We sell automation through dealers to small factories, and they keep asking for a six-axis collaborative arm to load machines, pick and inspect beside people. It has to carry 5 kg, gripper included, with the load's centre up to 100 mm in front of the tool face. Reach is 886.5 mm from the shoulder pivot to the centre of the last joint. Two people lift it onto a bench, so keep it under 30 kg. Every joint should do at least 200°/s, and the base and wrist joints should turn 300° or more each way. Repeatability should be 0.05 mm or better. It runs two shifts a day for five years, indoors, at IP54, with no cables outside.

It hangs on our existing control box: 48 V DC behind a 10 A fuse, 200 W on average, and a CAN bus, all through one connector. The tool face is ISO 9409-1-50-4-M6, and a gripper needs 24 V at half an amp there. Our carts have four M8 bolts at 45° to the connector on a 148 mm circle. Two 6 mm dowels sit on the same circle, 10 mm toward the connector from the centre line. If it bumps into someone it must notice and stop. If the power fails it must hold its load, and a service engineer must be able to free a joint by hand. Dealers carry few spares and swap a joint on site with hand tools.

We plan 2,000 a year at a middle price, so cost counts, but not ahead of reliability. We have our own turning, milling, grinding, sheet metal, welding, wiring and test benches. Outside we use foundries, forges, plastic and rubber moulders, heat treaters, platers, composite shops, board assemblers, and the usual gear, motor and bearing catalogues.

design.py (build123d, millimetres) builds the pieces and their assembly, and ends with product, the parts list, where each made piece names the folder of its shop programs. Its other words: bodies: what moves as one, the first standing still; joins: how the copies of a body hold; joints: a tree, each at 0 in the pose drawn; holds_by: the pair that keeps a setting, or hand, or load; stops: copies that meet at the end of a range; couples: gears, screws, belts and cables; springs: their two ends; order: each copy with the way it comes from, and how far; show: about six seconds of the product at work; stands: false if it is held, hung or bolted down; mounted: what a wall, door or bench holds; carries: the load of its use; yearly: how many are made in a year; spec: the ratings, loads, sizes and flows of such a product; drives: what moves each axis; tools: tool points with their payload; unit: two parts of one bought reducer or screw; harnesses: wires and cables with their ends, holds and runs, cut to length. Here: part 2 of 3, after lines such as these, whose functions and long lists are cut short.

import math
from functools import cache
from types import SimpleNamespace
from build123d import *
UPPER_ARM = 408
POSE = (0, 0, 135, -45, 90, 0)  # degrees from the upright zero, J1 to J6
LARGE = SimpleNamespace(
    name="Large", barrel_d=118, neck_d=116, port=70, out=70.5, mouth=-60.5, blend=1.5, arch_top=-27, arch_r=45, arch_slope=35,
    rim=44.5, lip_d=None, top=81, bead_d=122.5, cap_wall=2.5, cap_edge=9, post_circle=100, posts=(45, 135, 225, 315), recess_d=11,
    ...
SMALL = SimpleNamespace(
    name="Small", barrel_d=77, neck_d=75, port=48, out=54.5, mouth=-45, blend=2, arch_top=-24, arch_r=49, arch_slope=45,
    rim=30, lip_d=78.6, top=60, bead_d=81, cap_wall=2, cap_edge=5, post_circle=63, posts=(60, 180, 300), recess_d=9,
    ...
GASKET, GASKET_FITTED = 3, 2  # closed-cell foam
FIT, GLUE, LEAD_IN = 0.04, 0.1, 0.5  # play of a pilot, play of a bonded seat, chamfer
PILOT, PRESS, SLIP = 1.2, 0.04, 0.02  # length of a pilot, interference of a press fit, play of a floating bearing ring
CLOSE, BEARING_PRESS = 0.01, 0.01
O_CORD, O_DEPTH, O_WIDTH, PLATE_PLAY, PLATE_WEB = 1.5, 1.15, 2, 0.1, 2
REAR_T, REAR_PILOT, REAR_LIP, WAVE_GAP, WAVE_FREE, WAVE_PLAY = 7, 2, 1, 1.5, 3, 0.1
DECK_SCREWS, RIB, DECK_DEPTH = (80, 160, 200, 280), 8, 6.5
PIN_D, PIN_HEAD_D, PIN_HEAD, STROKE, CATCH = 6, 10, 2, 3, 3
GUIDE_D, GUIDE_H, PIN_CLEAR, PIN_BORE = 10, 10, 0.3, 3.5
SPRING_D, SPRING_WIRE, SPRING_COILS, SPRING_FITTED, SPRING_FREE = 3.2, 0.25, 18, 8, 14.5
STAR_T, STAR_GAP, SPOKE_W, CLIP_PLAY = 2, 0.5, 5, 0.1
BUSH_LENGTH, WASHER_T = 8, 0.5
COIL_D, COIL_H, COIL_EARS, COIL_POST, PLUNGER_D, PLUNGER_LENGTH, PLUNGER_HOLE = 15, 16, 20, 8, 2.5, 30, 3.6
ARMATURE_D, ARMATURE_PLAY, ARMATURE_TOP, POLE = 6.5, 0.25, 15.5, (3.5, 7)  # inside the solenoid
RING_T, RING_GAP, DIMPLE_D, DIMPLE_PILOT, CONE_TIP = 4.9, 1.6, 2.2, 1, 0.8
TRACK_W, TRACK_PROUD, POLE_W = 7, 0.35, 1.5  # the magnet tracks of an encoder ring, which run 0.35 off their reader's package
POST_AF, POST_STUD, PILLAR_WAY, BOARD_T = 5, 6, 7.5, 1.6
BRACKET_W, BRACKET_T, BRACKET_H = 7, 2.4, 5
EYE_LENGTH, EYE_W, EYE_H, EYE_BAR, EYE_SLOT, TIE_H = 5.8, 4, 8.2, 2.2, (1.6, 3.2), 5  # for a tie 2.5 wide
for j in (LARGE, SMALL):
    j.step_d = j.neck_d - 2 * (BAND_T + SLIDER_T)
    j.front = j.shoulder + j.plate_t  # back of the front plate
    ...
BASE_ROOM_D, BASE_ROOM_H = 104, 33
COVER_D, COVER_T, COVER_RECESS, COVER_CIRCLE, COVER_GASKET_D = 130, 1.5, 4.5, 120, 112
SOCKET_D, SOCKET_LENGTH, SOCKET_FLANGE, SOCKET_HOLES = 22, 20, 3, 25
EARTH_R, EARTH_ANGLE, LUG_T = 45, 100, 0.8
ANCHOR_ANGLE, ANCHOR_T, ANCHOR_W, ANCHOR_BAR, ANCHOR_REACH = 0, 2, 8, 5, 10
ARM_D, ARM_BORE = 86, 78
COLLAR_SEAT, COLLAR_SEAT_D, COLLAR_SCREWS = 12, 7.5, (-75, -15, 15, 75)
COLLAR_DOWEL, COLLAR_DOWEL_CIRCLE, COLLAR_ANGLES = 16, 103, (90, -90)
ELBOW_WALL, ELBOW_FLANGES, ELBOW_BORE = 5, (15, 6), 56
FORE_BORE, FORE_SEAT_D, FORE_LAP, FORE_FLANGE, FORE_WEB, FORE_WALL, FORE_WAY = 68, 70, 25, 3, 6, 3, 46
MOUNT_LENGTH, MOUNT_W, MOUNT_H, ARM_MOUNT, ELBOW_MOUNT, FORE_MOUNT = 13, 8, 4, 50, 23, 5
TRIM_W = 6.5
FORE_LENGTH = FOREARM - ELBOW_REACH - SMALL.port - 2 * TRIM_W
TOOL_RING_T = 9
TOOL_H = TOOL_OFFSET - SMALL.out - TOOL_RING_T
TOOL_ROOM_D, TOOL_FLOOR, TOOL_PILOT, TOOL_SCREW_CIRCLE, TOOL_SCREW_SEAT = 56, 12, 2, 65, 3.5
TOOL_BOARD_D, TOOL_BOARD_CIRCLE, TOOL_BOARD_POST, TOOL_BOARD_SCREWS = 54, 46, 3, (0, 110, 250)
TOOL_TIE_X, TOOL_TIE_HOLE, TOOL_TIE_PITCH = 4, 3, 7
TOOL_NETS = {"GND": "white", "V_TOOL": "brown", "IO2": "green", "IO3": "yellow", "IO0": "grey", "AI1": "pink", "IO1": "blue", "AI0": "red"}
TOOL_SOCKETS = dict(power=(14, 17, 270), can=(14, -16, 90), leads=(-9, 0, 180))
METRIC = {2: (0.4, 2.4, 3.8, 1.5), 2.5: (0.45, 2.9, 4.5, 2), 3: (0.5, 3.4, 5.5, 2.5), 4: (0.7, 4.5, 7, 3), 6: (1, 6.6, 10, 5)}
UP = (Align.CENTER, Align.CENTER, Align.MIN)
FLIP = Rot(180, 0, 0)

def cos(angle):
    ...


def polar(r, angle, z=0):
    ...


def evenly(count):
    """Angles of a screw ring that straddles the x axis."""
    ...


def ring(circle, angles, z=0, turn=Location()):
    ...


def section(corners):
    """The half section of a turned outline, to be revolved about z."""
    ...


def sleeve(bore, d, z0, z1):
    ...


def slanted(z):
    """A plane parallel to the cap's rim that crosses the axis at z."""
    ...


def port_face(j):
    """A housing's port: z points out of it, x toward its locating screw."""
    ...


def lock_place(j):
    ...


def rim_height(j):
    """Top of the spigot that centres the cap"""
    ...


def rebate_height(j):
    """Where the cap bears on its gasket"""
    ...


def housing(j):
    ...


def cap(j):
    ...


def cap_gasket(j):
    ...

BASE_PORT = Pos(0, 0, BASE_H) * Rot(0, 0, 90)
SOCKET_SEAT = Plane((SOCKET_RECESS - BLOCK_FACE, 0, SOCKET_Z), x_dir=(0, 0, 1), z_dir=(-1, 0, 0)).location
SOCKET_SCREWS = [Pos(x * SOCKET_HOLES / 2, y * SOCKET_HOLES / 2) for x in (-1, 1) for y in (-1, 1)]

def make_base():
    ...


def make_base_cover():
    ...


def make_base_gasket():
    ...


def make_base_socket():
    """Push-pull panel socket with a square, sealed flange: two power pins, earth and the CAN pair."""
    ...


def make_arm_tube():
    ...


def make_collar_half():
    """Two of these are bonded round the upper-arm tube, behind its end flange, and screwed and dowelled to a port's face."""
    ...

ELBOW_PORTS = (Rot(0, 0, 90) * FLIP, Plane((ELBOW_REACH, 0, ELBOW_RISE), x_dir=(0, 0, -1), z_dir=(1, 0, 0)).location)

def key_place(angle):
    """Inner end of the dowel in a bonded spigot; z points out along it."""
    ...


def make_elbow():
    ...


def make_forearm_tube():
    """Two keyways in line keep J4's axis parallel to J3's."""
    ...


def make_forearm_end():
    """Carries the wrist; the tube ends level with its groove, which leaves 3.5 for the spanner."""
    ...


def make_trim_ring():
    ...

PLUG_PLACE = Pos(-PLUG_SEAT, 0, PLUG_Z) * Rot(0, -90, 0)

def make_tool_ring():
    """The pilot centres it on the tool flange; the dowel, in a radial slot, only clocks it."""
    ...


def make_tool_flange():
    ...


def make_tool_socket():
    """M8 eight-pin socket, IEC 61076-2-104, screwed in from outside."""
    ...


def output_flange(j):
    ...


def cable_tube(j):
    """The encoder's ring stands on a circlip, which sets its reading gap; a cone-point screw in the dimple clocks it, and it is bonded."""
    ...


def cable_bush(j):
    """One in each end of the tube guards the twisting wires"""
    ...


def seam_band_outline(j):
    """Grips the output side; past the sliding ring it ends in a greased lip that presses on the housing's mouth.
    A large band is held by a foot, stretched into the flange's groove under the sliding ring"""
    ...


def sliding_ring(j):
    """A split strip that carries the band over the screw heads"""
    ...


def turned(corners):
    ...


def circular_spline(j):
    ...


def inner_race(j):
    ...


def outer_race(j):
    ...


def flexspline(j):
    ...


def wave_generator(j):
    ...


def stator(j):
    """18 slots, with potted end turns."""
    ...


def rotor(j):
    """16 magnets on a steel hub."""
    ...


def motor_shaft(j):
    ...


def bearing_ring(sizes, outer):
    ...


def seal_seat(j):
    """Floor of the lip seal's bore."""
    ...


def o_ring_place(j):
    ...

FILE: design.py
def front_plate_outline(j):
    """Pressed into the warmed housing up to its step, where the O-ring is squeezed by a quarter; the reducer's brim shuts it in.
    The bearing is pressed into an M7 seat and onto the shaft, both with retaining compound, to take the wave generator's thrust both ways;
    its C4 clearance outlasts these fits and the plate's own."""
    hub, seat, d, face = j.seal[1] + 4.5, j.front_bearing[1] - BEARING_PRESS, j.plate_d + PRESS, j.shoulder + PLATE_PLAY
    tip, floor, rebate = seal_seat(j) - j.seal[2] - LEAD_IN, j.front_seat, j.plate_d - 2 * O_WIDTH
    web = min(seat - 3, j.seal[1] - 2)
    return [(j.seal[1], tip, LEAD_IN), (hub, tip, LEAD_IN), (hub, face, 0.4), (d, face, 0.3), (d, j.front - O_DEPTH, 0.3), (rebate, j.front - O_DEPTH), (rebate, j.front, 0.2),
            (seat, j.front, LEAD_IN), (seat, floor), (web, floor), (web, seal_seat(j)), (j.seal[1], seal_seat(j))]


def lip_seal(j):
    bore, d, width = j.seal
    return turned([(d, 0), (d, width, 0.4), (bore + 2, width), (bore, width / 3), (bore + 1, width / 6), (bore + 2.6, width / 4), (bore + 3.4, width - 1), (d - 2.4, width - 1), (d - 2.4, 0)])


def o_ring(j):
    with BuildPart() as part:
        Torus((j.plate_d - 2 * O_WIDTH + O_CORD) / 2, O_CORD / 2)
    return part.part


def wave_washer(j):
    """Preloads the two shaft bearings; the seat pilots it on the outer ring, 1 or more from the inner. Drawn as it sits, pressed to about half of its free height."""
    d, t = j.rear_bearing[1] - WAVE_PLAY, 0.3
    rise = WAVE_GAP + 0.2 - t
    wave = [(k * d / 8, rise * (1 + cos(45 * k)) / 2) for k in range(-5, 6)]
    with BuildPart() as part:
        with BuildSketch(Plane.XZ):
            with BuildLine():
                under, over = Spline(wave), Spline([(x, z + t) for x, z in wave])
                Line(under @ 0, over @ 0)
                Line(under @ 1, over @ 1)
            make_face()
        extrude(amount=d, both=True)
        revolve(section(sleeve(d - 2 * j.wave_w, d, -1, WAVE_FREE)), Axis.Z, mode=Mode.INTERSECT)
    return part.part


def rear_plate_outline(j):
    seat, tip, d, lip = j.rear_bearing[1], j.deck - REAR_PILOT, j.board_d - 1, j.rear - REAR_LIP
    return [(seat, tip, LEAD_IN), (j.sleeve_bore - CLOSE, tip, LEAD_IN), (j.sleeve_bore - CLOSE, j.deck), (d, j.deck, LEAD_IN), (d, j.rear, 0.3), (seat - 4, j.rear, 0.3), (seat - 4, lip), (seat, lip)]


def rear_plate_slots(j):
    """(angle, radius of the round end's centre, width) of the ways for the harness and the motor leads."""
    return [(0, j.sleeve_d / 2 + j.way_r, 2 * j.way_r), (j.lead_angle, (j.stator_bore + j.sleeve_bore) / 4, 10)]


def solenoid_screws(j):
    return [Rot(0, 0, j.pin_angle) * Pos(j.pin_r, side * COIL_EARS / 2, j.rear) for side in (1, -1)]


def rear_plate(j):
    with BuildPart() as part:
        revolve(section(rear_plate_outline(j)), Axis.Z)
        with BuildSketch(Plane.XY.offset(j.rear)):
            for angle, r, width in rear_plate_slots(j):
                with Locations(polar(r + 15, angle)):
                    SlotCenterToCenter(30, width, rotation=angle)
        extrude(amount=-2 * REAR_T, mode=Mode.SUBTRACT)
        with Locations(ring(j.deck_circle, DECK_SCREWS, j.rear)):
            Hole(METRIC[3][1] / 2)
        with Locations(ring(j.post_circle, j.posts, j.rear) + ring(j.deck_circle, j.reader_posts, j.rear)):
            Hole(3 / 2)
        with Locations(solenoid_screws(j)):
            Hole(2 / 2)
        with Locations(polar(j.pin_r, j.pin_angle, j.rear)):
            Hole(GUIDE_D / 2)
    return part.part


# ================================================================ brake and encoders
def brake_star(j):
    """Ground on both faces, it slips between two bronze washers when a spoke strikes the pin; a lasting paste keeps the friction near 0.15."""
    tip = j.pin_r - PIN_HEAD_D / 2 + CATCH
    with BuildPart() as part:
        with BuildSketch() as plan:
            Circle(j.clutch_d / 2)
            with PolarLocations(0, j.spokes, j.pin_angle + 180 / j.spokes):
                Rectangle(tip + 1, SPOKE_W, align=(Align.MIN, Align.CENTER))
            fillet([v for v in plan.vertices() if math.hypot(v.X, v.Y) < tip], 2)
            Circle(tip, mode=Mode.INTERSECT)
            fillet([v for v in plan.vertices() if math.hypot(v.X, v.Y) > tip - 0.1], 1)
        extrude(amount=STAR_T)
        Hole(j.tail_d / 2 + 0.1)
    return part.part


def friction_washer(j):
    """Turns with the shaft, on its two flats."""
    with BuildPart() as part:
        Cylinder(j.clutch_d / 2, j.washer_t, align=UP)
        with BuildSketch():
            Circle(j.tail_d / 2 + 0.1)
            Rectangle(j.tail_flats + 0.1, 2 * j.tail_d, mode=Mode.INTERSECT)
        extrude(amount=j.washer_t, mode=Mode.SUBTRACT)
    return part.part


def disc_spring(j):
    """Drawn at its free height. It works on the flat top of its curve, where 0.25 of tolerance or wear costs under a fifth of its force."""
    d, bore, t, free = j.disc
    return turned([(bore, 0), (d, free - t), (d, free), (bore, t)])


def circlip(j):
    """DIN 471, as it sits in its groove."""
    r, lug = j.clip_groove / 2, j.clip_lug
    with BuildPart() as part:
        with BuildSketch():
            with Locations((0, -j.clip_back / 5)):
                Circle(r + 0.8 * j.clip_back)
            with Locations((0, r)):
                RectangleRounded(2.2 * lug, 2 * lug, lug / 3)
                Rectangle(lug / 2, 3 * lug, mode=Mode.SUBTRACT)
            with Locations([(side * 0.68 * lug, r + 0.45 * lug) for side in (1, -1)]):
                Circle(lug / 5, mode=Mode.SUBTRACT)
            Circle(r, mode=Mode.SUBTRACT)
        extrude(amount=j.clip_t)
    return part.part


def brake_pin_outline(stock=0):
    """Its spring stands on the housing's deck, at z = 0, and reaches up into the stem."""
    d = PIN_D - FIT + stock
    return [(0, SPRING_FITTED), (PIN_BORE, SPRING_FITTED), (PIN_BORE, PIN_CLEAR), (d, PIN_CLEAR, 0.3 + stock / 2), (d, GUIDE_H), (PIN_HEAD_D, GUIDE_H, 0.2),
            (PIN_HEAD_D, GUIDE_H + PIN_HEAD, 0.3), (0, GUIDE_H + PIN_HEAD)]


def make_brake_pin():
    return turned(brake_pin_outline())


def make_pin_guide():
    """Hardened drill bush, DIN 179 B, with both mouths eased: the lower one overhangs the deck and vents the room under the pin."""
    d = GUIDE_D + PRESS / 2
    return turned([(PIN_D, 0, LEAD_IN), (d, 0, LEAD_IN), (d, GUIDE_H, 0.2), (PIN_D, GUIDE_H, 0.3)])


def make_brake_spring():
    return turned(sleeve(SPRING_D - 2 * SPRING_WIRE, SPRING_D, 0, SPRING_FITTED))


def make_solenoid():
    """Tubular push solenoid with a conical pole, open at both ends, with a two-eared flange, which also stops the rising pin."""
    with BuildPart() as part:
        with BuildSketch():
            SlotCenterToCenter(COIL_EARS, 4.5, rotation=90)
            with Locations((0, COIL_EARS / 2), (0, -COIL_EARS / 2)):
                Circle(METRIC[2][1] / 2, mode=Mode.SUBTRACT)
        extrude(amount=1)
        Cylinder(COIL_D / 2, COIL_H, align=UP)
        rod, bore = PLUNGER_D + 2 * FIT, ARMATURE_D + 2 * ARMATURE_PLAY
        revolve(section([(0, 0), (rod, 0), (rod, POLE[0]), (bore, POLE[1]), (bore, COIL_H), (0, COIL_H)]), Axis.Z, mode=Mode.SUBTRACT)
    return part.part


def make_plunger():
    """The armature's rod stands up through the drive board: with the cap off, a finger presses it to free the joint without power."""
    tip, cone, top = STROKE + POLE[0] + ARMATURE_PLAY, STROKE + POLE[1] + ARMATURE_PLAY, STROKE + ARMATURE_TOP
    return turned([(0, 0), (PLUNGER_D, 0, 0.3), (PLUNGER_D, tip), (ARMATURE_D, cone), (ARMATURE_D, top), (PLUNGER_D, top), (PLUNGER_D, PLUNGER_LENGTH, 0.3), (0, PLUNGER_LENGTH)])


def encoder_ring(j, bore, side):
    """Two-track magnet ring on a hub with a set screw; the tracks stand proud toward the reader, above the hub (side 1) or below it (-1)."""
    inner = max(j.ring_d - 2 * TRACK_W, bore + 2 * LEAD_IN)
    low = [(inner, 0), (inner, -TRACK_PROUD), (j.ring_d, -TRACK_PROUD)] if side < 0 else [(j.ring_d, 0, 0.3)]
    high = [(j.ring_d, RING_T + TRACK_PROUD), (inner, RING_T + TRACK_PROUD), (inner, RING_T)] if side > 0 else [(j.ring_d, RING_T, 0.3)]
    with BuildPart() as part:
        revolve(section([(bore, 0, 0.15), *low, *high, (bore, RING_T, 0.3)]), Axis.Z)
        with Locations(Pos(0, 0, RING_T / 2) * Rot(0, 90, 0)):
            Cylinder(3 / 2, j.ring_d, align=UP, mode=Mode.SUBTRACT)
    return part.part


# ================================================================ boards and cable bracket
def scallops(j):
    """(angle, radius) of the bites in a board's rim: motor leads, brake leads, encoder lead."""
    return [(j.lead_angle, j.lead_r), (j.pin_angle, 4), (j.data_angle, 6)]


def rim_socket(j, angle, inset):
    """A socket that faces the bite at that angle."""
    return (*polar(j.board_d / 2 - inset, angle)[:2], angle)


def joint_board(j, bore, notches, holes):
    """notches: (angle, radius of the round end's centre, width); holes: (places, diameter)."""
    with BuildPart() as part:
        with BuildSketch():
            Circle(j.board_d / 2)
            for angle, r in scallops(j):
                with Locations(polar(j.board_d / 2, angle)):
                    Circle(r, mode=Mode.SUBTRACT)
            for angle, r, width in notches:
                with Locations(polar(r + 10, angle)):
                    SlotCenterToCenter(20, width, rotation=angle, mode=Mode.SUBTRACT)
            Circle(bore / 2, mode=Mode.SUBTRACT)
            for spots, d in holes:
                with Locations(spots):
                    Circle(d / 2, mode=Mode.SUBTRACT)
        extrude(amount=BOARD_T)
    return part.part


def encoder_board(j):
    """Stands on three posts of its own, clear of the solenoid and of the pillars that carry drive board and cap.
    Its way for the harness lies over the rear plate's, and the two keep the wires off the brake star."""
    notches = [rear_plate_slots(j)[0], (j.pin_angle, j.pin_r, COIL_D + 1), *[(a, j.post_circle / 2, PILLAR_WAY) for a in j.posts]]
    return joint_board(j, j.journal + 3, notches, [(ring(j.deck_circle, j.reader_posts), 3.2)])


def drive_board(j):
    holes = [(ring(j.post_circle, j.posts), 3.2), ([(x, 0) for x in j.bracket_screws], 2.4), ([polar(j.pin_r, j.pin_angle)], PLUNGER_HOLE)]
    return joint_board(j, j.journal - 1, [(0, j.board_d / 2, 2 * j.way_r)], holes)


def make_tool_board():
    with BuildPart() as part:
        with BuildSketch():
            Circle(TOOL_BOARD_D / 2)
            with Locations(ring(TOOL_BOARD_CIRCLE, TOOL_BOARD_SCREWS)):
                Circle(1.1, mode=Mode.SUBTRACT)
            with Locations([(TOOL_TIE_X, side * TOOL_TIE_PITCH / 2) for side in (1, -1)]):
                Circle(TOOL_TIE_HOLE / 2, mode=Mode.SUBTRACT)
        extrude(amount=BOARD_T)
    return part.part


def tie_slots(j):
    """The two tunnels of a cable bracket, drafted for a slide that draws toward -y."""
    inset = EYE_BAR + EYE_SLOT[0] / 2
    with BuildPart() as slots:
        with BuildSketch(Plane.XZ.offset(-EYE_W / 2)):
            with Locations((j.bracket[0] + inset, TIE_H), (j.bracket[1] - inset, TIE_H)):
                RectangleRounded(*EYE_SLOT, 0.4)
        extrude(amount=(EYE_W + BRACKET_W) / 2 + 1, taper=-1)
    return slots.part


def cable_bracket(j):
    """A bar on the drive board with a closed eye over the cable tube and another over the way to the port; the ties are threaded through them."""
    x0, x1 = j.bracket
    with BuildPart() as part:
        with BuildSketch():
            with Locations(((x0 + x1) / 2, 0)):
                RectangleRounded(x1 - x0, BRACKET_W, 1.4)
        extrude(amount=BRACKET_T)
        with BuildSketch(Plane.XY.offset(BRACKET_T)):
            with Locations((x0 + EYE_LENGTH / 2, 0), (x1 - EYE_LENGTH / 2, 0)):
                RectangleRounded(EYE_LENGTH, EYE_W, 0.8)
        extrude(amount=EYE_H - BRACKET_T, taper=1)
        add(tie_slots(j), mode=Mode.SUBTRACT)
        with Locations([(x, 0, BRACKET_T) for x in j.bracket_screws]):
            Cone(2.5, 2.4, BRACKET_H - BRACKET_T, align=UP)
            Hole(0.85)
    return part.part


# ================================================================ standard parts
def shank(m, length):
    return [(0, -length), (m, -length, 0.12 * m), (m, 0)]


def socket_screw(m, length):
    _, _, head, key = METRIC[m]
    with BuildPart() as part:
        revolve(section(shank(m, length) + [(head, 0), (head, m, 0.1 * m), (0, m)]), Axis.Z)
        with BuildSketch(Plane.XY.offset(m)):
            RegularPolygon(key / 2, 6, major_radius=False)
        extrude(amount=-0.55 * m, mode=Mode.SUBTRACT)
    return part.part


def hexagon_screw(m, length):
    flats, high = {3: (5.5, 2), 4: (7, 2.8)}[m]
    with BuildPart() as part:
        revolve(section(shank(m, length) + [(0, 0)]), Axis.Z)
        with BuildSketch():
            RegularPolygon(flats / 2, 6, major_radius=False)
        extrude(amount=high)
    return part.part


def pan_screw(m, length):
    head, high = {2.2: (4, 1.8), 3: (5.6, 2.4)}[m]
    with BuildPart() as part:
        revolve(section(shank(m, length) + [(head, 0), (head, high), (0, high)]), Axis.Z)
        fillet(part.edges().filter_by(GeomType.CIRCLE).group_by(Axis.Z)[-1], 0.55 * high)
        with BuildSketch(Plane.XY.offset(high)):
            Rectangle(head / 2, head / 9)
            Rectangle(head / 9, head / 2)
        extrude(amount=-0.6 * high, mode=Mode.SUBTRACT)
    return part.part


def sunk_screw(m, length):
    with BuildPart() as part:
        revolve(section(shank(m, length)[:2] + [(m, -0.62 * m), (2.24 * m, 0), (0, 0)]), Axis.Z)
        with BuildSketch():
            RegularPolygon(m / 3, 6, major_radius=False)
        extrude(amount=-0.44 * m, mode=Mode.SUBTRACT)
    return part.part


def set_screw(m, length, cone=False):
    pointed = [(0, -length), (m, -length, (m - CONE_TIP) / 2), (m, 0)]
    with BuildPart() as part:
        revolve(section((pointed if cone else shank(m, length)) + [(0, 0)]), Axis.Z)
        with BuildSketch():
            RegularPolygon(m / 4, 6, major_radius=False)
        extrude(amount=-0.4 * m, mode=Mode.SUBTRACT)
    return part.part


def standoff(length):
    """M3, male below and female above."""
    with BuildPart() as part:
        with BuildSketch():
            RegularPolygon(POST_AF / 2, 6, major_radius=False)
        extrude(amount=length)
        revolve(section(shank(3, POST_STUD) + [(0, 0)]), Axis.Z)
        with Locations((0, 0, length)):
            Hole(3 / 2, min(length - 2, POST_STUD + 1))
    return part.part


def spacer(length):
    return turned(sleeve(2.2, 4, 0, length))


def tie_anchor():
    """A tab with a screw hole; cable ties go through its slot and round the bar at its end."""
    with BuildPart() as part:
        with BuildSketch():
            with Locations((ANCHOR_W / 2, 0)):
                RectangleRounded(ANCHOR_REACH + (ANCHOR_W + ANCHOR_BAR) / 2, ANCHOR_W, 1, align=(Align.MAX, Align.CENTER))
            with Locations((ANCHOR_BAR / 2 - ANCHOR_REACH, 0)):
                Rectangle(1.5, ANCHOR_W - 3, align=(Align.MIN, Align.CENTER), mode=Mode.SUBTRACT)
        extrude(amount=ANCHOR_T)
        Hole(METRIC[3][1] / 2)
    return part.part


def tie_mount():
    """A saddle with a slot for a cable tie; its pad takes the curve of the bore."""
    r = FORE_WAY / 2
    with BuildPart() as part:
        with BuildSketch():
            Rectangle(MOUNT_H, MOUNT_W, align=(Align.MAX, Align.CENTER))
            with Locations((-r, 0)):
                Circle(r, mode=Mode.INTERSECT)
        extrude(amount=MOUNT_LENGTH / 2, both=True)
        with Locations((-MOUNT_H / 2, 0)):
            Box(1.5, MOUNT_W, 3.2, mode=Mode.SUBTRACT)
    return part.part


def dowel(d, length):
    return turned([(0, 0), (d, 0, 0.3), (d, length, 0.3), (0, length)])


# ================================================================ the pieces of the two joint sizes
def make_large_housing():
    return housing(LARGE)


def make_small_housing():
    return housing(SMALL)


def make_large_cap():
    return cap(LARGE)


def make_small_cap():
    return cap(SMALL)


def make_large_cap_gasket():
    return cap_gasket(LARGE)


def make_small_cap_gasket():
    return cap_gasket(SMALL)


def make_large_output_flange():
    return output_flange(LARGE)


def make_small_output_flange():
    return output_flange(SMALL)


def make_large_cable_tube():
    return cable_tube(LARGE)


def make_small_cable_tube():
    return cable_tube(SMALL)


def make_large_seam_band():
    return turned(seam_band_outline(LARGE))


def make_small_seam_band():
    return turned(seam_band_outline(SMALL))


def make_large_sliding_ring():
    return sliding_ring(LARGE)


def make_small_sliding_ring():
    return sliding_ring(SMALL)


def make_large_motor_shaft():
    return motor_shaft(LARGE)


def make_small_motor_shaft():
    return motor_shaft(SMALL)


def make_large_front_plate():
    return turned(front_plate_outline(LARGE))


def make_small_front_plate():
    return turned(front_plate_outline(SMALL))


def make_large_rear_plate():
    return rear_plate(LARGE)


def make_small_rear_plate():
    return rear_plate(SMALL)


def make_large_brake_star():
    return brake_star(LARGE)


def make_small_brake_star():
    return brake_star(SMALL)


def make_large_friction_washer():
    return friction_washer(LARGE)


def make_small_friction_washer():
    return friction_washer(SMALL)


def make_large_encoder_board():
    return encoder_board(LARGE)


def make_small_encoder_board():
    return encoder_board(SMALL)


def make_large_drive_board():
    return drive_board(LARGE)


def make_small_drive_board():
    return drive_board(SMALL)


def make_large_cable_bracket():
    return cable_bracket(LARGE)


def make_small_cable_bracket():
    return cable_bracket(SMALL)


# ================================================================ where the links lie
def on_port(port, j):
    """A module's output side, bolted to a port."""
    return port * Pos(0, 0, j.out)


def under_port(port, j):
    """The housing that has this port."""
    return port * port_face(j).inverse()


def port_on(output, j):
    """The port that is bolted to a module's output side."""
    return output * Pos(0, 0, -j.out)


SIZES = {1: LARGE, 2: LARGE, 3: LARGE, 4: SMALL, 5: SMALL, 6: SMALL}
HOUSING, OUTPUT = {}, {}
OUTPUT[1] = on_port(BASE_PORT, LARGE)
HOUSING[1] = OUTPUT[1] * Rot(0, 0, POSE[0])
OUTPUT[2] = on_port(HOUSING[1] * port_face(LARGE), LARGE)
HOUSING[2] = OUTPUT[2] * Rot(0, 0, POSE[1])
ARM_PORTS = [HOUSING[2] * port_face(LARGE), HOUSING[2] * port_face(LARGE) * Pos(0, 0, UPPER_ARM - 2 * LARGE.port) * FLIP]
HOUSING[3] = under_port(ARM_PORTS[1], LARGE)
OUTPUT[3] = HOUSING[3] * Rot(0, 0, 90 + POSE[2])
ELBOW_PORT = port_on(OUTPUT[3], LARGE)
ELBOW = ELBOW_PORT * ELBOW_PORTS[0].inverse()
FORE_PORTS = [ELBOW * ELBOW_PORTS[1], ELBOW * ELBOW_PORTS[1] * Pos(0, 0, FORE_LENGTH + 2 * TRIM_W) * Rot(0, 180, 0)]
HOUSING[4] = under_port(FORE_PORTS[1], SMALL)
OUTPUT[4] = HOUSING[4] * Rot(0, 0, -POSE[3])
HOUSING[5] = under_port(port_on(OUTPUT[4], SMALL), SMALL)
OUTPUT[5] = HOUSING[5] * Rot(0, 0, POSE[4])
HOUSING[6] = under_port(port_on(OUTPUT[5], SMALL), SMALL)
OUTPUT[6] = HOUSING[6] * Rot(0, 0, POSE[5])
TOOL_PORT = port_on(OUTPUT[6], SMALL)
TOOL = TOOL_PORT * Pos(0, 0, -TOOL_RING_T - TOOL_H)

LINKS = ["base", "shoulder", "upper arm", "forearm", "wrist 1", "wrist 2", "tool end"]
HOUSED = {n: LINKS[n if n < 3 else n - 1] for n in SIZES}  # J1 and J2 stand on their outputs
DRIVEN = {n: LINKS[n - 1 if n < 3 else n] for n in SIZES}


def point(frame, *p):
    return [round(v, 4) for v in (frame * Pos(*p or (0, 0, 0))).position]


def way(frame, *v):
    return [round(c, 6) for c in (frame * Pos(*v)).position - frame.position]


# ================================================================ copies, joins and order of assembly
places, bodies, joins = {}, {link: [] for link in LINKS}, []


def put(piece, body, *at):
    """Notes copies of a piece on a body, and gives their names."""
    have = places.setdefault(piece, [])
    names = [f"{piece}-{len(have) + k + 1}" for k in range(len(at))]
    have += at
    bodies.setdefault(body, []).extend(names)
    return names


def step(copies, frame=None, side=1, travel=150):
    """These come in along the frame's z, from above or below."""
    return {"put": copies, "from": way(frame, 0, 0, side), "travel": travel} if frame else {"put": copies}


def group(name, steps, frame, side=1):
    return [{"group": name, "steps": steps}, step(["@" + name], frame, side, 200)]


def seam_screws(j, body, port, length=None):
    """Started in the port, and left a turn slack until the seam is twisted home."""
    return step(put(f"Seam screw M{j.seam_m}x{length or j.seam_screw}", body, *[port * at for at in ring(j.seam_circle, evenly(j.seam_count), FORE_FLANGE if length else j.flange_t)]), port, 1, 30)


def lock_screw(j, body, port):
    """Only clocks the seam. The seam screws are then tightened crosswise through the slot under the band, with an open-ended torque spanner,
    class 10.9, M4 to 4 N m and M3 to 1.3 N m, each with two diameters of thread in the port. Friction carries 430 N m in a large seam and 80 N m
    in a small one, 1.4 and 1.6 times the hardest clutch that is passed."""
    return step(put(f"Locating screw M{j.lock_m}", body, port * lock_place(j)), port * lock_place(j), 1, 20)


def bayonet(name, j, port, side):
    """A keyhole seam, with sealant on its spigot: side 1 brings the flange to the port, -1 the port to the flange."""
    return {**step(["@" + name], port, side, 40), "turn": {"at": point(port), "axis": way(port, 0, 0, 1), "angle": -side * j.twist}}

def module(n):
    """Builds joint n on the bench, where its clutch's slip torque is tested; its cap stays off until the arm is wired."""
    j, here, out = SIZES[n], HOUSING[n], OUTPUT[n]
    case, link, fast, brake = HOUSED[n], DRIVEN[n], f"rotor {n}", f"brake pin {n}"
    at = lambda z: here * Pos(0, 0, z)
    one = lambda piece, body, place: put(f"{j.name} {piece}", body, place)[0]
    many = lambda piece, body, frame, spots: put(piece, body, *[frame * s for s in spots])
    pin_at = lambda z: here * Rot(0, 0, j.pin_angle) * Pos(j.pin_r, 0, z)
    ring_at = lambda z: at(z) * Rot(0, 0, 180)  # its set screw looks over the low side of the rim
    grub_at = lambda r, z: ring_at(z) * Pos(r + 4, 0, RING_T / 2) * Rot(0, 90, 0)
    on_tail = lambda piece, z: step([one(piece, fast, at(z))], here)
    m = SimpleNamespace(
        housing=one("housing", case, here), stator=one("stator", case, here), rear=one("rear plate", case, here), front=one("front plate", case, here),
        wave=one("wave washer", case, at(j.rear - REAR_LIP - WAVE_GAP)), seal=one("lip seal", case, at(seal_seat(j) - j.seal[2])), o_ring=one("O-ring", case, at(o_ring_place(j))),
        shaft=one("motor shaft", fast, here), rotor=one("rotor", fast, here), star=one("brake star", f"brake star {n}", at(j.star)), ring=one("motor encoder ring", fast, ring_at(j.motor_ring)),
        washers=put(f"{j.name} friction washer", fast, *map(at, j.washers)),
        front_inner=one("front bearing inner", fast, at(j.front_seat)), front_outer=one("front bearing outer", case, at(j.front_seat)),
        rear_inner=one("rear bearing inner", fast, at(j.rear_seat)), rear_outer=one("rear bearing outer", case, at(j.rear_seat)),
        tube_inner=one("tube bearing inner", link, at(j.tube_seat)), tube_outer=one("tube bearing outer", fast, at(j.tube_seat)),
        cam=one("wave generator", fast, here), flex=one("flexspline", case, here), outer=one("roller bearing outer", case, here),
        inner=one("roller bearing inner", link, out), spline=one("circular spline", link, out), flange=one("output flange", link, out), tube=one("cable tube", link, here),
        out_ring=one("output encoder ring", link, ring_at(j.output_ring)), bushes=many(f"{j.name} cable bush", link, out, [Pos(0, 0, j.web), Pos(0, 0, j.tube_to) * FLIP]),
        reader=one("encoder board", case, at(j.reader)), board=one("drive board", case, at(j.board)), bracket=one("cable bracket", case, at(j.board + BOARD_T)),
        pin=put("Brake pin", brake, pin_at(j.deck))[0], spring=put("Brake spring", case, pin_at(j.deck))[0], guide=put("Brake pin guide", case, pin_at(j.deck))[0],
        coil=put("Brake solenoid", case, pin_at(j.rear + COIL_POST))[0], plunger=put("Solenoid plunger", brake, pin_at(j.star - STAR_GAP))[0], pin_at=pin_at,
    )
    joins.extend([[m.stator, m.housing, "glue"], [m.rotor, m.shaft, "glue"], [m.tube, m.flange, "press"], [m.seal, m.front, "press"], [m.guide, m.rear, "press"],
                  [m.front_inner, m.shaft, "press"], [m.rear_inner, m.shaft, "press"], [m.front_outer, m.front, "press"], [m.front, m.housing, "press"],
                  [m.tube_outer, m.shaft, "glue"], [m.out_ring, m.tube, "glue"], *[[bush, m.tube, "press"] for bush in m.bushes]])
    gear_screw, grubs = f"Screw M{j.gear_m}x{j.gear_screw}", [grub_at(j.tail_flats / 2 - FIT, j.motor_ring), grub_at((j.journal - SLIP - DIMPLE_D + CONE_TIP) / 2, j.output_ring)]
    m.steps = [
        step([m.housing]),
        step([m.stator], here, -1),
        *group(f"J{n} rear plate", [step([m.rear]), step([m.guide], here)], here),
        step(many("Screw M3x12", case, here, ring(j.deck_circle, DECK_SCREWS, j.rear)), here),
        step([m.wave], here, -1),
        # shaft and magnets are balanced together on the ground seats, to G6.3 in two planes, before the bearings go on
        *group(f"J{n} rotor", [step([m.shaft]), step([m.rotor], here),
                               *group(f"J{n} front plate", [step([m.front]), step([m.front_inner, m.front_outer], here), step([m.o_ring], here)], here, -1),
                               step([m.seal], here, -1), step([m.rear_inner, m.rear_outer], here), step([m.tube_inner, m.tube_outer], here)], here, -1),
        step([m.flex, m.outer, m.inner, m.spline, m.cam], here, -1),
        step(many(gear_screw, case, here, ring(j.gear_circle, evenly(j.gear_count), j.race, FLIP)), here, -1),
        step(many(f"Screw M{j.cam_m}x{j.cam_screw}", fast, here, ring(j.cam_circle, evenly(4), j.nose - j.cam_web, FLIP)), here, -1),
        *group(f"J{n} output", [step([m.flange]), step([m.tube], here), step(m.bushes[:1], here, -1)], here, -1),
        step(many(gear_screw, link, out, ring(j.spline_circle, evenly(j.spline_count), j.web, FLIP)), here, -1),
        step([m.spring], here),
        step([m.pin], here),
        on_tail("circlip", j.clips[0]),
        *[on_tail("disc spring", j.washers[0] - (j.disc_gap + j.disc_free) / 2 + k * j.disc[2]) for k in range(j.discs)],
        step(m.washers[:1], here),
        step([m.star], here),
        step(m.washers[1:], here),
        on_tail("circlip", j.clips[1]),
        step([m.ring], here),
        step(put("Set screw", fast, grubs[0]), grubs[0], 1, j.ring_d / 2),
        step(many("Solenoid spacer", case, here, solenoid_screws(j)), here),
        step([m.coil, m.plunger], here),
        step(many("Screw M2x14", case, here, [s * Pos(0, 0, COIL_POST + 1) for s in solenoid_screws(j)]), here),
        step(many(f"Standoff {j.low_post}", case, here, ring(j.deck_circle, j.reader_posts, j.rear)), here),
        step([m.reader], here),
        step([one("encoder circlip", link, at(j.ring_groove[0]))], here),
        step([m.out_ring], here),
        step(put("Cone set screw", link, grubs[1]), grubs[1], 1, j.ring_d / 2),
        step(m.bushes[1:], here),
        step(many("Encoder board screw", case, here, ring(j.deck_circle, j.reader_posts, j.reader + BOARD_T)), here),
        step(many(f"Standoff {j.pillar}", case, here, ring(j.post_circle, j.posts, j.rear)), here),
        *group(f"J{n} drive board", [step([m.board]), step([m.bracket], here), step(many("Bracket screw", case, here, [Pos(x, 0, j.board) * FLIP for x in j.bracket_screws]), here, -1)], here),
        step(many(f"Standoff {j.top_post}", case, here, ring(j.post_circle, j.posts, j.board + BOARD_T)), here),
    ]
    return m


def closing(n):
    """Sliding ring and band over the seam, then gasket and cap."""
    j, here, out = SIZES[n], HOUSING[n], OUTPUT[n]
    return [
        {"put": put(f"{j.name} sliding ring", DRIVEN[n], out * Pos(0, 0, j.band + j.band_foot)), "in_place": "opened"},
        {"put": put(f"{j.name} seam band", DRIVEN[n], out), "in_place": "opened"},  # a closed band: parked on the housing before the seam is joined, then stretched over it
        step(put(f"{j.name} cap gasket", HOUSED[n], here * slanted((rim_height(j) + rebate_height(j)) / 2).offset(-GASKET_FITTED / 2).location), here, 1, 70),
        step(put(f"{j.name} cap", HOUSED[n], here), here, 1, 70),
        step(put("Sealing washer", HOUSED[n], *[here * at for at in ring(j.post_circle, j.posts, j.boss + j.cap_wall)]), here, 1, 20),
        step(put("Cap screw", HOUSED[n], *[here * at for at in ring(j.post_circle, j.posts, j.boss + j.cap_wall + WASHER_T)]), here, 1, 20),
    ]


def collar_half(at):
    """Laid on the tube with epoxy in its bore, then pushed along it until its dowel is home."""
    half, pin = put("Collar half", "upper arm", at), put("Collar dowel", "upper arm", at * Pos(COLLAR_DOWEL_CIRCLE / 2, 0, -COLLAR_DOWEL / 2))
    joins.extend([[*pin, *half, "press"], [*half, "Arm tube-1", "glue"]])
    name = f"collar {len(places['Collar half'])}"
    return [{"group": name, "steps": [step(half), step(pin, at, -1, 20)]}, {"put": ["@" + name], "path": [way(at, 0, 0, COLLAR_DOWEL / 2 + 2), way(at, 70, 0, 0)]}]


def collar(port):
    """The tube goes into the port with sealant on its flange. The screws are tightened to 4 N m before the epoxy sets; the collar stays on the tube when a joint is changed."""
    halves = [port * Rot(0, 0, a) for a in COLLAR_ANGLES]
    return [
        lock_screw(LARGE, "upper arm", port),
        *[s for half in halves for s in collar_half(half)],
        *[{"put": put("Screw M4x20", "upper arm", *[half * at for at in ring(LARGE.seam_circle, COLLAR_SCREWS, COLLAR_SEAT)]), "path": [way(half, 0, 0, 45), way(half, 300, 0, 0)]} for half in halves],
    ]


J = {n: module(n) for n in SIZES}
PORT = {n: HOUSING[n] * port_face(j) for n, j in SIZES.items()}
GROUND = Location()
EARTH, ANCHOR = (Rot(0, 0, a) * Pos(EARTH_R, 0, BASE_ROOM_H) * FLIP for a in (EARTH_ANGLE, ANCHOR_ANGLE))
MOUNTS = {2: [port * Pos(ARM_BORE / 2, 0, ARM_MOUNT) for port in ARM_PORTS],
          3: [FORE_PORTS[0] * Rot(0, 0, 180) * Pos(ELBOW_BORE / 2, 0, ELBOW_MOUNT), FORE_PORTS[1] * Pos(FORE_WAY / 2, 0, FORE_MOUNT)]}
KEYS = [port * key_place(angle) for port, angle in zip(FORE_PORTS, (0, 180))]
joins += [["Elbow-1", "Forearm tube-1", "glue"], ["Forearm end-1", "Forearm tube-1", "glue"],
          *[[f"Tie mount-{k + 1}", on, "glue"] for k, on in enumerate(("Arm tube-1", "Arm tube-1", "Elbow-1", "Forearm end-1"))],
          ["Dowel-1", "Elbow-1", "press"], ["Dowel-2", "Forearm end-1", "press"], ["Dowel-3", "Tool flange-1", "press"]]

order = [
    step(put("Base", "base", GROUND)),
    step(put("Base socket", "base", SOCKET_SEAT), SOCKET_SEAT, 1, 40),
    step(put("Socket screw", "base", *[SOCKET_SEAT * at * Pos(0, 0, SOCKET_FLANGE) for at in SOCKET_SCREWS]), SOCKET_SEAT, 1, 20),
    step(put("Screw M3x6", "base", EARTH * Pos(0, 0, LUG_T)), GROUND, -1, 50),  # goes in with the earth lead's lug under its head, on bare metal
    seam_screws(LARGE, "base", BASE_PORT),
    {"group": "J1", "steps": J[1].steps},
    bayonet("J1", LARGE, BASE_PORT, 1),
    lock_screw(LARGE, "base", BASE_PORT),
    step(put("Tie anchor", "base", ANCHOR), GROUND, -1, 50),
    step(put("Screw M3x6", "base", ANCHOR * Pos(0, 0, ANCHOR_T)), GROUND, -1, 50),
    seam_screws(LARGE, "shoulder", PORT[1]),
    {"group": "J2", "steps": J[2].steps},
    bayonet("J2", LARGE, PORT[1], 1),
    lock_screw(LARGE, "shoulder", PORT[1]),
    *group("arm tube", [step(put("Arm tube", "upper arm", PORT[2] * Pos(0, 0, -LARGE.spigot))), *[step(put("Tie mount", "upper arm", at), at, -1) for at in MOUNTS[2]]], PORT[2]),
    *collar(PORT[2]),
    *group("J3", J[3].steps, PORT[2]),
    *collar(PORT[3]),
    {"group": "forearm", "steps": [
        step(put("Elbow", "forearm", ELBOW)),
        step(put("Dowel", "forearm", KEYS[0]), KEYS[0], 1, 20),
        step(put("Tie mount", "forearm", MOUNTS[3][0]), FORE_PORTS[0], 1, 40),
        step(put("Forearm tube", "forearm", FORE_PORTS[0] * Pos(0, 0, TRIM_W)), FORE_PORTS[0], 1, 40),
        *group("forearm end", [step(put("Forearm end", "forearm", FORE_PORTS[1])), step(put("Dowel", "forearm", KEYS[1]), KEYS[1], 1, 20)], FORE_PORTS[1], -1),
        step(put("Tie mount", "forearm", MOUNTS[3][1]), FORE_PORTS[1], -1, 40),
        seam_screws(LARGE, "forearm", ELBOW_PORT),
    ]},
    bayonet("forearm", LARGE, ELBOW_PORT, -1),
    lock_screw(LARGE, "forearm", ELBOW_PORT),
]
for n in (4, 5, 6):
    order += [{"group": f"J{n}", "steps": J[n].steps + [seam_screws(SMALL, HOUSED[n], PORT[n], 10 if n == 4 else None)]}, bayonet(f"J{n}", SMALL, PORT[n], -1), lock_screw(SMALL, HOUSED[n], PORT[n])]
order += [
    {"group": "tool end", "steps": [
        step(put("Tool flange", "tool end", TOOL)),
        step(put("Tool board spacer", "tool end", *[TOOL * at for at in ring(TOOL_BOARD_CIRCLE, TOOL_BOARD_SCREWS, TOOL_FLOOR)]), TOOL),
        step(put("Tool board", "tool end", TOOL * Pos(0, 0, TOOL_FLOOR + TOOL_BOARD_POST)), TOOL),
        step(put("Screw M2x8", "tool end", *[TOOL * at for at in ring(TOOL_BOARD_CIRCLE, TOOL_BOARD_SCREWS, TOOL_FLOOR + TOOL_BOARD_POST + BOARD_T)]), TOOL),
        step(put("Tool socket", "tool end", TOOL * PLUG_PLACE), TOOL * PLUG_PLACE, 1, 30),
        step(put("Dowel", "tool end", TOOL * Pos(0, TOOL_SCREW_CIRCLE / 2, TOOL_H - 4)), TOOL),
        step(put("Tool ring", "tool end", TOOL_PORT), TOOL),
        step(put("Screw M3x12", "tool end", *[TOOL_PORT * at for at in ring(TOOL_SCREW_CIRCLE, evenly(4), -TOOL_SCREW_SEAT)]), TOOL),
        seam_screws(SMALL, "tool end", TOOL_PORT),
    ]},
    bayonet("tool end", SMALL, TOOL_PORT, -1),
    lock_screw(SMALL, "tool end", TOOL_PORT),
    *[{"put": put("Trim ring", "forearm", port), "in_place": "opened"} for port in FORE_PORTS],  # closed rings: parked on the tube, then stretched over the seams
    *[s for n in SIZES for s in closing(n)],
    step(put("Base gasket", "base", Pos(0, 0, COVER_RECESS)), GROUND, -1, 20),
    step(put("Base cover", "base", Pos(0, 0, COVER_RECESS - COVER_T)), GROUND, -1, 20),
    step(put("Screw M3x6", "base", *ring(COVER_CIRCLE, evenly(4), COVER_RECESS - COVER_T, FLIP)), GROUND, -1, 20),
]

# ================================================================ wiring
# 48 V, 4 A in use: from the control box, with its emergency stop and 10 A slow fuse, by the base socket. The controller keeps the sum of all drives
#   to 10 A without end, 20 A for a second and 40 A for a tenth. The rail passes from drive board to drive board in AWG16 (12 A),
#   then through a 3.5 A slow fuse at the elbow (terminal J8) in AWG22 and AWG24 (3.8 A), and ends on the tool board.
# CAN: a twisted pair of its own beside the supply, from the base socket to the terminator on the tool board.
# Both pairs are fine-stranded torsion wire with slippery insulation, the supply in a braid; they are tied with each joint at its zero.
#   They lie loose in the cable tube and in one slack turn beyond it, so that a joint twists 330 mm of wire or more (190 mm in the wrist).
# 12 V, 0.3 A, 0.6 A while the brake pulls in: a step-down converter on each drive board, for its gate drivers and its brake.
# 5 V, 0.2 A and 3.3 V: a second converter and a regulator on each drive board and on the tool board, for encoders and processors.
# 0, 12 or 24 V, 0.8 A: a step-down converter and a switch on the tool board, for the tool socket ("Tool leads").
# Each motor: the six-transistor bridge of its drive board, socket J5 ("J1 motor" and so on); its shunts also sense collisions.
# Each brake: a low-side switch, socket J6 ("J1 brake lead"); without power the spring sets the pin.
#   A stop brakes with the motors first; if the supply fails, they feed their boards and hold the pins down until they are under 800 rpm.
# Both encoders of a joint: the encoder board, socket J7 ("J1 encoder lead").
HEAVY, MEDIUM, LIGHT, BUS = ("AWG16 PTFE flex", 4), ("AWG22 PTFE flex", 2.3), ("AWG24 PTFE flex", 2), ("AWG26 PTFE flex", 1.8)  # wires, and the width of a pair
# the slack turns in the base, the elbow and the tool flange
BASE_LOOP = ((28, 30, 20), (-6, 37, 12), (-35, 18, 9), (-32, -10, 9), (-10, -10, 16), (-2, -2, 34))
ELBOW_LOOP = ((0, 3, 8), (-12, 18, 22), (-26, 0, 32), (-10, -20, 42), (20, -18, 52), (45, -6, 54))
TOOL_LOOP = ((2, -3, 33), (11, -11, 30), (18, 2, 29), (8, 16, 28), (-6, 13, 28), (-9, 2, 26))
SOCKET_REFS = dict(tube="J1", port="J2", tube_can="J3", port_can="J4", fused="J8")


def aside(pair):
    """Supply and bus lie side by side where they are tied."""
    return pair[1] / 2 if pair is BUS else -pair[1] / 2


def board_end(n, side, pair, **more):
    """Plug, tie and tail of a pair on joint n's drive board, over its cable tube or over the way to its port."""
    j, here = SIZES[n], HOUSING[n]
    socket = f"{side}_can" if pair is BUS else "fused" if (n, side) == (3, "tube") else side
    x = j.bracket[0] - pair[1] / 2 if side == "tube" else j.bracket[1] + pair[1] / 2
    tie = {"tie": J[n].bracket, "at": point(here, x, aside(pair), j.board + BOARD_T + TIE_H), "along": way(here, 0, 0, 1), **more}
    end = {"board": J[n].board, "ref": SOCKET_REFS[socket], **more}
    if pair is BUS:
        return end, tie, [j.tails[socket]]
    arch = point(here, 0.75 * x + 0.25 * j.sockets[socket][0], 0.25 * j.sockets[socket][1], j.top - j.cap_wall - 3)
    return {**end, "out": way(here, *polar(1, j.sockets[socket][2]))}, tie, [j.tails[socket], arch]


def through_tube(n, pair):
    j = SIZES[n]
    return [point(HOUSING[n], 0, 1.3 * aside(pair), z) for z in (j.web, j.tube_to - 2)]


def through_port(n):
    j = SIZES[n]
    return [point(HOUSING[n], (j.sleeve_d + j.room_d) / 4, 0, j.rear), point(HOUSING[n], j.port - 0.18 * j.port_room_d, 0, 0.1 * j.port_room_d)]


def past_brake(n, pair):
    """From its tie a pair runs straight down the housing's wall into the rear plate's notch."""
    j = SIZES[n]
    return point(HOUSING[n], (j.sleeve_d + j.room_d) / 4, 1.3 * aside(pair), j.rear + 2)


def twist_loop(j, port):
    """One slack turn in the room behind a port, which ends on the axis of the joint that is bolted to it."""
    return [point(port, *polar(r, angle, -depth)) for angle, r, depth in j.loop]


def pair_harness(name, after, pair, amps, ends, holds, runs):
    """The supply pair or the twisted bus pair, from end a to end b."""
    if pair is BUS:
        name, amps, nets, runs = f"{name} bus", 0.05, {"CANH": "yellow", "CANL": "green"}, [{"via": run, "cover": "twisted"} for run in runs]
    else:
        name, nets = f"{name} supply", {"FUSED>+48V" if ends["a"].get("ref") == SOCKET_REFS["fused"] else "+48V": "red", "GND": "black"}
        runs = [{"via": run, "cover": "braid"} if "a hold" in run and "b hold" in run else run for run in runs]
    return {"name": name, "after": after, "ends": ends, "holds": holds, "runs": runs,
            "wires": [[net, f"a.{k + 1}", f"b.{k + 1}", f"{pair[0]} {colour}", amps] for k, (net, colour) in enumerate(nets.items())]}


def link(name, after, pair, amps, first, via, second, **holds):
    """A pair from one unit to the next, held at both."""
    (a, a_hold, a_tail), (b, b_hold, b_tail) = first, second
    runs = [["a hold", *via, "b hold"], ["a hold", *a_tail, "a"], ["b hold", *b_tail, "b"]]
    return pair_harness(name, after, pair, amps, {"a": a, "b": b}, {"a hold": a_hold, "b hold": b_hold, **holds}, runs)


def joint_link(n, leaves, enters, length, supply, amps):
    ways = {"tube": lambda k, pair: through_tube(k, pair)[::-1], "port": lambda k, pair: [past_brake(k, pair), *twist_loop(SIZES[k], PORT[k])]}
    via = lambda pair: [length, *ways[leaves](n, pair), *ways[enters](n + 1, pair)[::-1]]
    return [link(f"J{n} to J{n + 1}", f"@J{n + 1}", pair, amps, board_end(n, leaves, pair), via(pair), board_end(n + 1, enters, pair)) for pair in (supply, BUS)]


def arm_link(n, leaves, via, supply, amps):
    """Tied to a mount at each end of the tube while that end is still open, then threaded into the joints."""
    near, far, joined = f"Tie mount-{2 * n - 3}", f"Tie mount-{2 * n - 2}", f"@J{n + 1}"
    ties = lambda pair: {tag: {"tie": mount, "at": point(at, -MOUNT_H - pair[1] / 2 - 0.5, aside(pair), 0), "along": way(at, 0, 0, 1), "after": mount}
                         for tag, mount, at in zip(("mount", "far mount"), (near, far), MOUNTS[n])}
    return [link(f"J{n} to J{n + 1}", near, pair, amps, board_end(n, leaves, pair, after=joined), via(pair), board_end(n + 1, "port", pair, after=joined), **ties(pair))
            for pair in (supply, BUS)]


def socket_leads(up, pitch):
    return {"on": "Base socket-1", "by": "lead", "at": point(SOCKET_SEAT, up, 0, -SOCKET_LENGTH), "out": way(SOCKET_SEAT, 0, 0, -1), "row": [0, 1, 0], "pitch": pitch}


def earth_lead():
    lug = {"on": "Screw M3x6-1", "by": "ring M3", "at": point(EARTH), "out": list(polar(1, 225)), "row": [0, 0, -1]}
    return {"name": "Earth lead", "after": "Screw M3x6-1", "ends": {"earth": socket_leads(5, 5), "lug": lug}, "runs": [["earth", 60, "lug"]], "wires": [["PE", "earth.1", "lug.1", f"{HEAVY[0]} green-yellow"]]}


def base_link(pair, up, plug, at, lengths):
    """The socket's leads end in keyed plugs, which are joined from below, before the cover goes on."""
    half = lambda side, mate: {"by": plug, "at": list(at), "out": [side, 0, 0], "row": [0, 1, 0], "mates": mate.format("bus" if pair is BUS else "supply"), "after": "Screw M3x6-2"}
    tie = {"tie": "Tie anchor-1", "at": point(ANCHOR, -ANCHOR_REACH - aside(pair), 0, ANCHOR_T + pair[1] / 2), "along": way(ANCHOR, 0, 1, 0), "after": "Screw M3x6-2"}
    return [pair_harness("Base socket", "Base socket-1", pair, 10, {"a": socket_leads(up, pair[1]), "b": half(-1, "Base to J1 {}.a")}, {}, [["a", lengths[0], "b"]]),
            link("Base to J1", "@J1", pair, 10, (half(1, "Base socket {}.b"), tie, [lengths[1]]), [330, *map(list, BASE_LOOP), *through_tube(1, pair)], board_end(1, "tube", pair))]


def tool_link(pair):
    top = TOOL_FLOOR + TOOL_BOARD_POST + BOARD_T
    end = {"board": "Tool board-1", "ref": "J2"} if pair is BUS else {"board": "Tool board-1", "ref": "J1", "out": way(TOOL, *polar(1, TOOL_SOCKETS["power"][2]))}
    tie = {"tie": "Tool board-1", "at": point(TOOL, TOOL_TIE_X, -aside(pair), top + pair[1] / 2), "along": way(TOOL, 1, 0, 0)}
    via = [192, *through_tube(6, pair)[::-1], *[point(TOOL, x, y, z + 1.3 * aside(pair)) for x, y, z in TOOL_LOOP]]
    return link("J6 to tool", "Tool socket-1", pair, 0.5, board_end(6, "tube", pair, after="@tool end"), via, (end, tie, [16]))


def tool_leads():
    return {"name": "Tool leads", "after": "Tool socket-1", "runs": [["socket", 17, "board"]],
            "ends": {"socket": {"on": "Tool socket-1", "by": "lead", "at": point(TOOL * PLUG_PLACE, 0, 0, -8), "out": way(TOOL, 1, 0, 0), "row": way(TOOL, 0, -1, 0), "pitch": 0.8},
                     "board": {"board": "Tool board-1", "ref": "J3", "fitted_in_place": True}},
            "wires": [[net, f"socket.{k + 1}", f"board.{k + 1}", f"AWG28 PTFE {colour}", 0.8 if k < 2 else 0.1] for k, (net, colour) in enumerate(TOOL_NETS.items())]}


def module_leads(n):
    """Motor, brake and encoder leads, plugged in on the bench."""
    j, here, m = SIZES[n], HOUSING[n], J[n]
    rim, top, plugged = j.board_d / 2, j.board + BOARD_T, f"@J{n} drive board"
    wound, coil, data = (here * Rot(0, 0, a) for a in (j.lead_angle, j.pin_angle, j.data_angle))
    lead = lambda copy, frame, r, z, pitch: {"on": copy, "by": "lead", "at": point(frame, r, 0, z), "out": way(frame, 0, 0, 1), "row": way(frame, 0, 1, 0), "pitch": pitch}
    harness = lambda name, unit, ref, via, wires: {"name": f"J{n} {name}", "after": unit.get("on", m.reader), "ends": {"unit": unit, "board": {"board": m.board, "ref": ref, "after": plugged}},
                                                   "runs": [["unit", *via, "board"]], "wires": [[net, f"unit.{k + 1}", f"board.{k + 1}", *rest] for k, (net, *rest) in enumerate(wires)]}
    climb = [point(wound, rim - j.lead_r / 2.4, 0, z) for z in (j.rear + 1, top)]
    signals = zip(("+5V", "GND", "SCK", "MOSI", "MISO", "CS_MOTOR", "CS_OUT"), ("red", "black", "white", "yellow", "green", "blue", "violet"))
    return [
        harness("motor", lead(m.stator, wound, (j.stator_bore + j.sleeve_bore) / 4, j.stack[1] + j.winding, 2), "J5", [j.tails["motor"], *climb],
                [(f"PHASE_{p}", f"{j.motor_wire} {colour}", j.amps) for p, colour in zip("UVW", ("red", "white", "black"))]),
        harness("brake lead", lead(m.coil, coil, j.pin_r + COIL_D / 2 - 2, j.rear + COIL_POST + COIL_H, 1), "J6", [j.tails["brake"], point(coil, rim - 1.3, 0, top)],
                [("+12V", "AWG28 PTFE red", 0.1), ("COIL", "AWG28 PTFE blue", 0.1)]),
        harness("encoder lead", {"board": m.reader, "ref": "J1"}, "J7", [j.tails["data"], point(data, rim - 2.5, 0, j.board - 2)], [(net, f"AWG30 PTFE {colour}", 0.05) for net, colour in signals]),
    ]


harnesses = [
    earth_lead(),
    *base_link(HEAVY, 1, "XT30", (-5, -33, 24), (56, 50)),
    *base_link(BUS, -4, "JST SM 2", (-5, -24, 14), (50, 44)),
    *joint_link(1, "port", "tube", 353, HEAVY, 10),
    *arm_link(2, "port", lambda pair: [138, *through_port(2), "mount", 171, "far mount", 138, *through_port(3)[::-1]], HEAVY, 10),
    *arm_link(3, "tube", lambda pair: [350, *through_tube(3, pair)[::-1], *[point(ELBOW, *p) for p in ELBOW_LOOP], "mount", 232, "far mount", 50], MEDIUM, 3),
    *joint_link(4, "tube", "port", 211, LIGHT, 2),
    *joint_link(5, "tube", "port", 213, LIGHT, 1.5),
    tool_leads(),
    *map(tool_link, (LIGHT, BUS)),
    *[h for n in SIZES for h in module_leads(n)],
]


def copies(name, piece):
    return [at * piece for at in places[name]]


if __name__ == "__main__":
    assembly = Compound(children=[
        *copies("Base", make_base()),  # Base
        *copies("Base cover", make_base_cover()),  # Base cover
        *copies("Base gasket", make_base_gasket()),  # Base gasket
        *copies("Base socket", make_base_socket()),  # Base socket
        *copies("Arm tube", make_arm_tube()),  # Arm tube
        *copies("Collar half", make_collar_half()),  # Collar half
        *copies("Elbow", make_elbow()),  # Elbow
        *copies("Forearm tube", make_forearm_tube()),  # Forearm tube
        *copies("Forearm end", make_forearm_end()),  # Forearm end
        *copies("Trim ring", make_trim_ring()),  # Trim ring
        *copies("Tool ring", make_tool_ring()),  # Tool ring
        *copies("Tool flange", make_tool_flange()),  # Tool flange
        *copies("Tool board", make_tool_board()),  # Tool board
        *copies("Tool socket", make_tool_socket()),  # Tool socket
        *copies("Large housing", make_large_housing()),  # Large housing
        *copies("Large cap", make_large_cap()),  # Large cap
        *copies("Large cap gasket", make_large_cap_gasket()),  # Large cap gasket
        *copies("Large output flange", make_large_output_flange()),  # Large output flange
        *copies("Large cable tube", make_large_cable_tube()),  # Large cable tube
        *copies("Large seam band", make_large_seam_band()),  # Large seam band
        *copies("Large sliding ring", make_large_sliding_ring()),  # Large sliding ring
        *copies("Large motor shaft", make_large_motor_shaft()),  # Large motor shaft
        *copies("Large front plate", make_large_front_plate()),  # Large front plate
        *copies("Large rear plate", make_large_rear_plate()),  # Large rear plate
        *copies("Large brake star", make_large_brake_star()),  # Large brake star
        *copies("Large friction washer", make_large_friction_washer()),  # Large friction washer
        *copies("Large encoder board", make_large_encoder_board()),  # Large encoder board
        *copies("Large drive board", make_large_drive_board()),  # Large drive board
        *copies("Large cable bracket", make_large_cable_bracket()),  # Large cable bracket
        *copies("Large circular spline", circular_spline(LARGE)),  # Large circular spline
        *copies("Large flexspline", flexspline(LARGE)),  # Large flexspline
        *copies("Large wave generator", wave_generator(LARGE)),  # Large wave generator
        *copies("Large roller bearing outer", outer_race(LARGE)),  # Large roller bearing outer
        *copies("Large roller bearing inner", inner_race(LARGE)),  # Large roller bearing inner
        *copies("Large stator", stator(LARGE)),  # Large stator
        *copies("Large rotor", rotor(LARGE)),  # Large rotor
        *copies("Large front bearing inner", bearing_ring(LARGE.front_bearing, False)),  # Large front bearing inner
        *copies("Large front bearing outer", bearing_ring(LARGE.front_bearing, True)),  # Large front bearing outer
        *copies("Large rear bearing inner", bearing_ring(LARGE.rear_bearing, False)),  # Large rear bearing inner
        *copies("Large rear bearing outer", bearing_ring(LARGE.rear_bearing, True)),  # Large rear bearing outer
        *copies("Large tube bearing inner", bearing_ring(LARGE.tube_bearing, False)),  # Large tube bearing inner
        *copies("Large tube bearing outer", bearing_ring(LARGE.tube_bearing, True)),  # Large tube bearing outer
        *copies("Large motor encoder ring", encoder_ring(LARGE, LARGE.tail_d, 1)),  # Large motor encoder ring
        *copies("Large output encoder ring", encoder_ring(LARGE, LARGE.journal, -1)),  # Large output encoder ring
        *copies("Large lip seal", lip_seal(LARGE)),  # Large lip seal
        *copies("Large wave washer", wave_washer(LARGE)),  # Large wave washer
        *copies("Large disc spring", disc_spring(LARGE)),  # Large disc spring
        *copies("Large circlip", circlip(LARGE)),  # Large circlip
        *copies("Large encoder circlip", circlip(LARGE.ring_clip)),  # Large encoder circlip
        *copies("Large cable bush", cable_bush(LARGE)),  # Large cable bush
        *copies("Large O-ring", o_ring(LARGE)),  # Large O-ring
        *copies("Small housing", make_small_housing()),  # Small housing
        *copies("Small cap", make_small_cap()),  # Small cap
        *copies("Small cap gasket", make_small_cap_gasket()),  # Small cap gasket
        *copies("Small output flange", make_small_output_flange()),  # Small output flange
        *copies("Small cable tube", make_small_cable_tube()),  # Small cable tube
        *copies("Small seam band", make_small_seam_band()),  # Small seam band
        *copies("Small sliding ring", make_small_sliding_ring()),  # Small sliding ring
        *copies("Small motor shaft", make_small_motor_shaft()),  # Small motor shaft
        *copies("Small front plate", make_small_front_plate()),  # Small front plate
        *copies("Small rear plate", make_small_rear_plate()),  # Small rear plate
        *copies("Small brake star", make_small_brake_star()),  # Small brake star
        *copies("Small friction washer", make_small_friction_washer()),  # Small friction washer
        *copies("Small encoder board", make_small_encoder_board()),  # Small encoder board
        *copies("Small drive board", make_small_drive_board()),  # Small drive board
        *copies("Small cable bracket", make_small_cable_bracket()),  # Small cable bracket
        *copies("Small circular spline", circular_spline(SMALL)),  # Small circular spline
        *copies("Small flexspline", flexspline(SMALL)),  # Small flexspline
        *copies("Small wave generator", wave_generator(SMALL)),  # Small wave generator
        *copies("Small roller bearing outer", outer_race(SMALL)),  # Small roller bearing outer
        *copies("Small roller bearing inner", inner_race(SMALL)),  # Small roller bearing inner
        *copies("Small stator", stator(SMALL)),  # Small stator
        *copies("Small rotor", rotor(SMALL)),  # Small rotor
        *copies("Small front bearing inner", bearing_ring(SMALL.front_bearing, False)),  # Small front bearing inner
        *copies("Small front bearing outer", bearing_ring(SMALL.front_bearing, True)),  # Small front bearing outer
        *copies("Small rear bearing inner", bearing_ring(SMALL.rear_bearing, False)),  # Small rear bearing inner
        *copies("Small rear bearing outer", bearing_ring(SMALL.rear_bearing, True)),  # Small rear bearing outer
        *copies("Small tube bearing inner", bearing_ring(SMALL.tube_bearing, False)),  # Small tube bearing inner
        *copies("Small tube bearing outer", bearing_ring(SMALL.tube_bearing, True)),  # Small tube bearing outer
        *copies("Small motor encoder ring", encoder_ring(SMALL, SMALL.tail_d, 1)),  # Small motor encoder ring
        *copies("Small output encoder ring", encoder_ring(SMALL, SMALL.journal, -1)),  # Small output encoder ring
        *copies("Small lip seal", lip_seal(SMALL)),  # Small lip seal
        *copies("Small wave washer", wave_washer(SMALL)),  # Small wave washer
        *copies("Small disc spring", disc_spring(SMALL)),  # Small disc spring
        *copies("Small circlip", circlip(SMALL)),  # Small circlip
        *copies("Small encoder circlip", circlip(SMALL.ring_clip)),  # Small encoder circlip
        *copies("Small cable bush", cable_bush(SMALL)),  # Small cable bush
        *copies("Small O-ring", o_ring(SMALL)),  # Small O-ring

        *copies("Tie anchor", tie_anchor()),  # Tie anchor
        *copies("Tie mount", tie_mount()),  # Tie mount
        *copies("Brake pin", make_brake_pin()),  # Brake pin
        *copies("Brake pin guide", make_pin_guide()),  # Brake pin guide
        *copies("Brake spring", make_brake_spring()),  # Brake spring
        *copies("Brake solenoid", make_solenoid()),  # Brake solenoid
        *copies("Solenoid plunger", make_plunger()),  # Solenoid plunger
        *copies("Solenoid spacer", spacer(COIL_POST)),  # Solenoid spacer
        *copies("Tool board spacer", spacer(TOOL_BOARD_POST)),  # Tool board spacer
        *copies("Standoff 9", standoff(SMALL.top_post)),  # Standoff 9
        *copies("Standoff 12", standoff(LARGE.top_post)),  # Standoff 12
        *copies("Standoff 16", standoff(SMALL.low_post)),  # Standoff 16
        *copies("Standoff 17", standoff(LARGE.low_post)),  # Standoff 17
        *copies("Standoff 27", standoff(SMALL.pillar)),  # Standoff 27
        *copies("Standoff 28", standoff(LARGE.pillar)),  # Standoff 28
        *copies("Seam screw M3x10", hexagon_screw(3, 10)),  # Seam screw M3x10
        *copies("Seam screw M3x12", hexagon_screw(3, 12)),  # Seam screw M3x12
        *copies("Seam screw M4x14", hexagon_screw(4, 14)),  # Seam screw M4x14
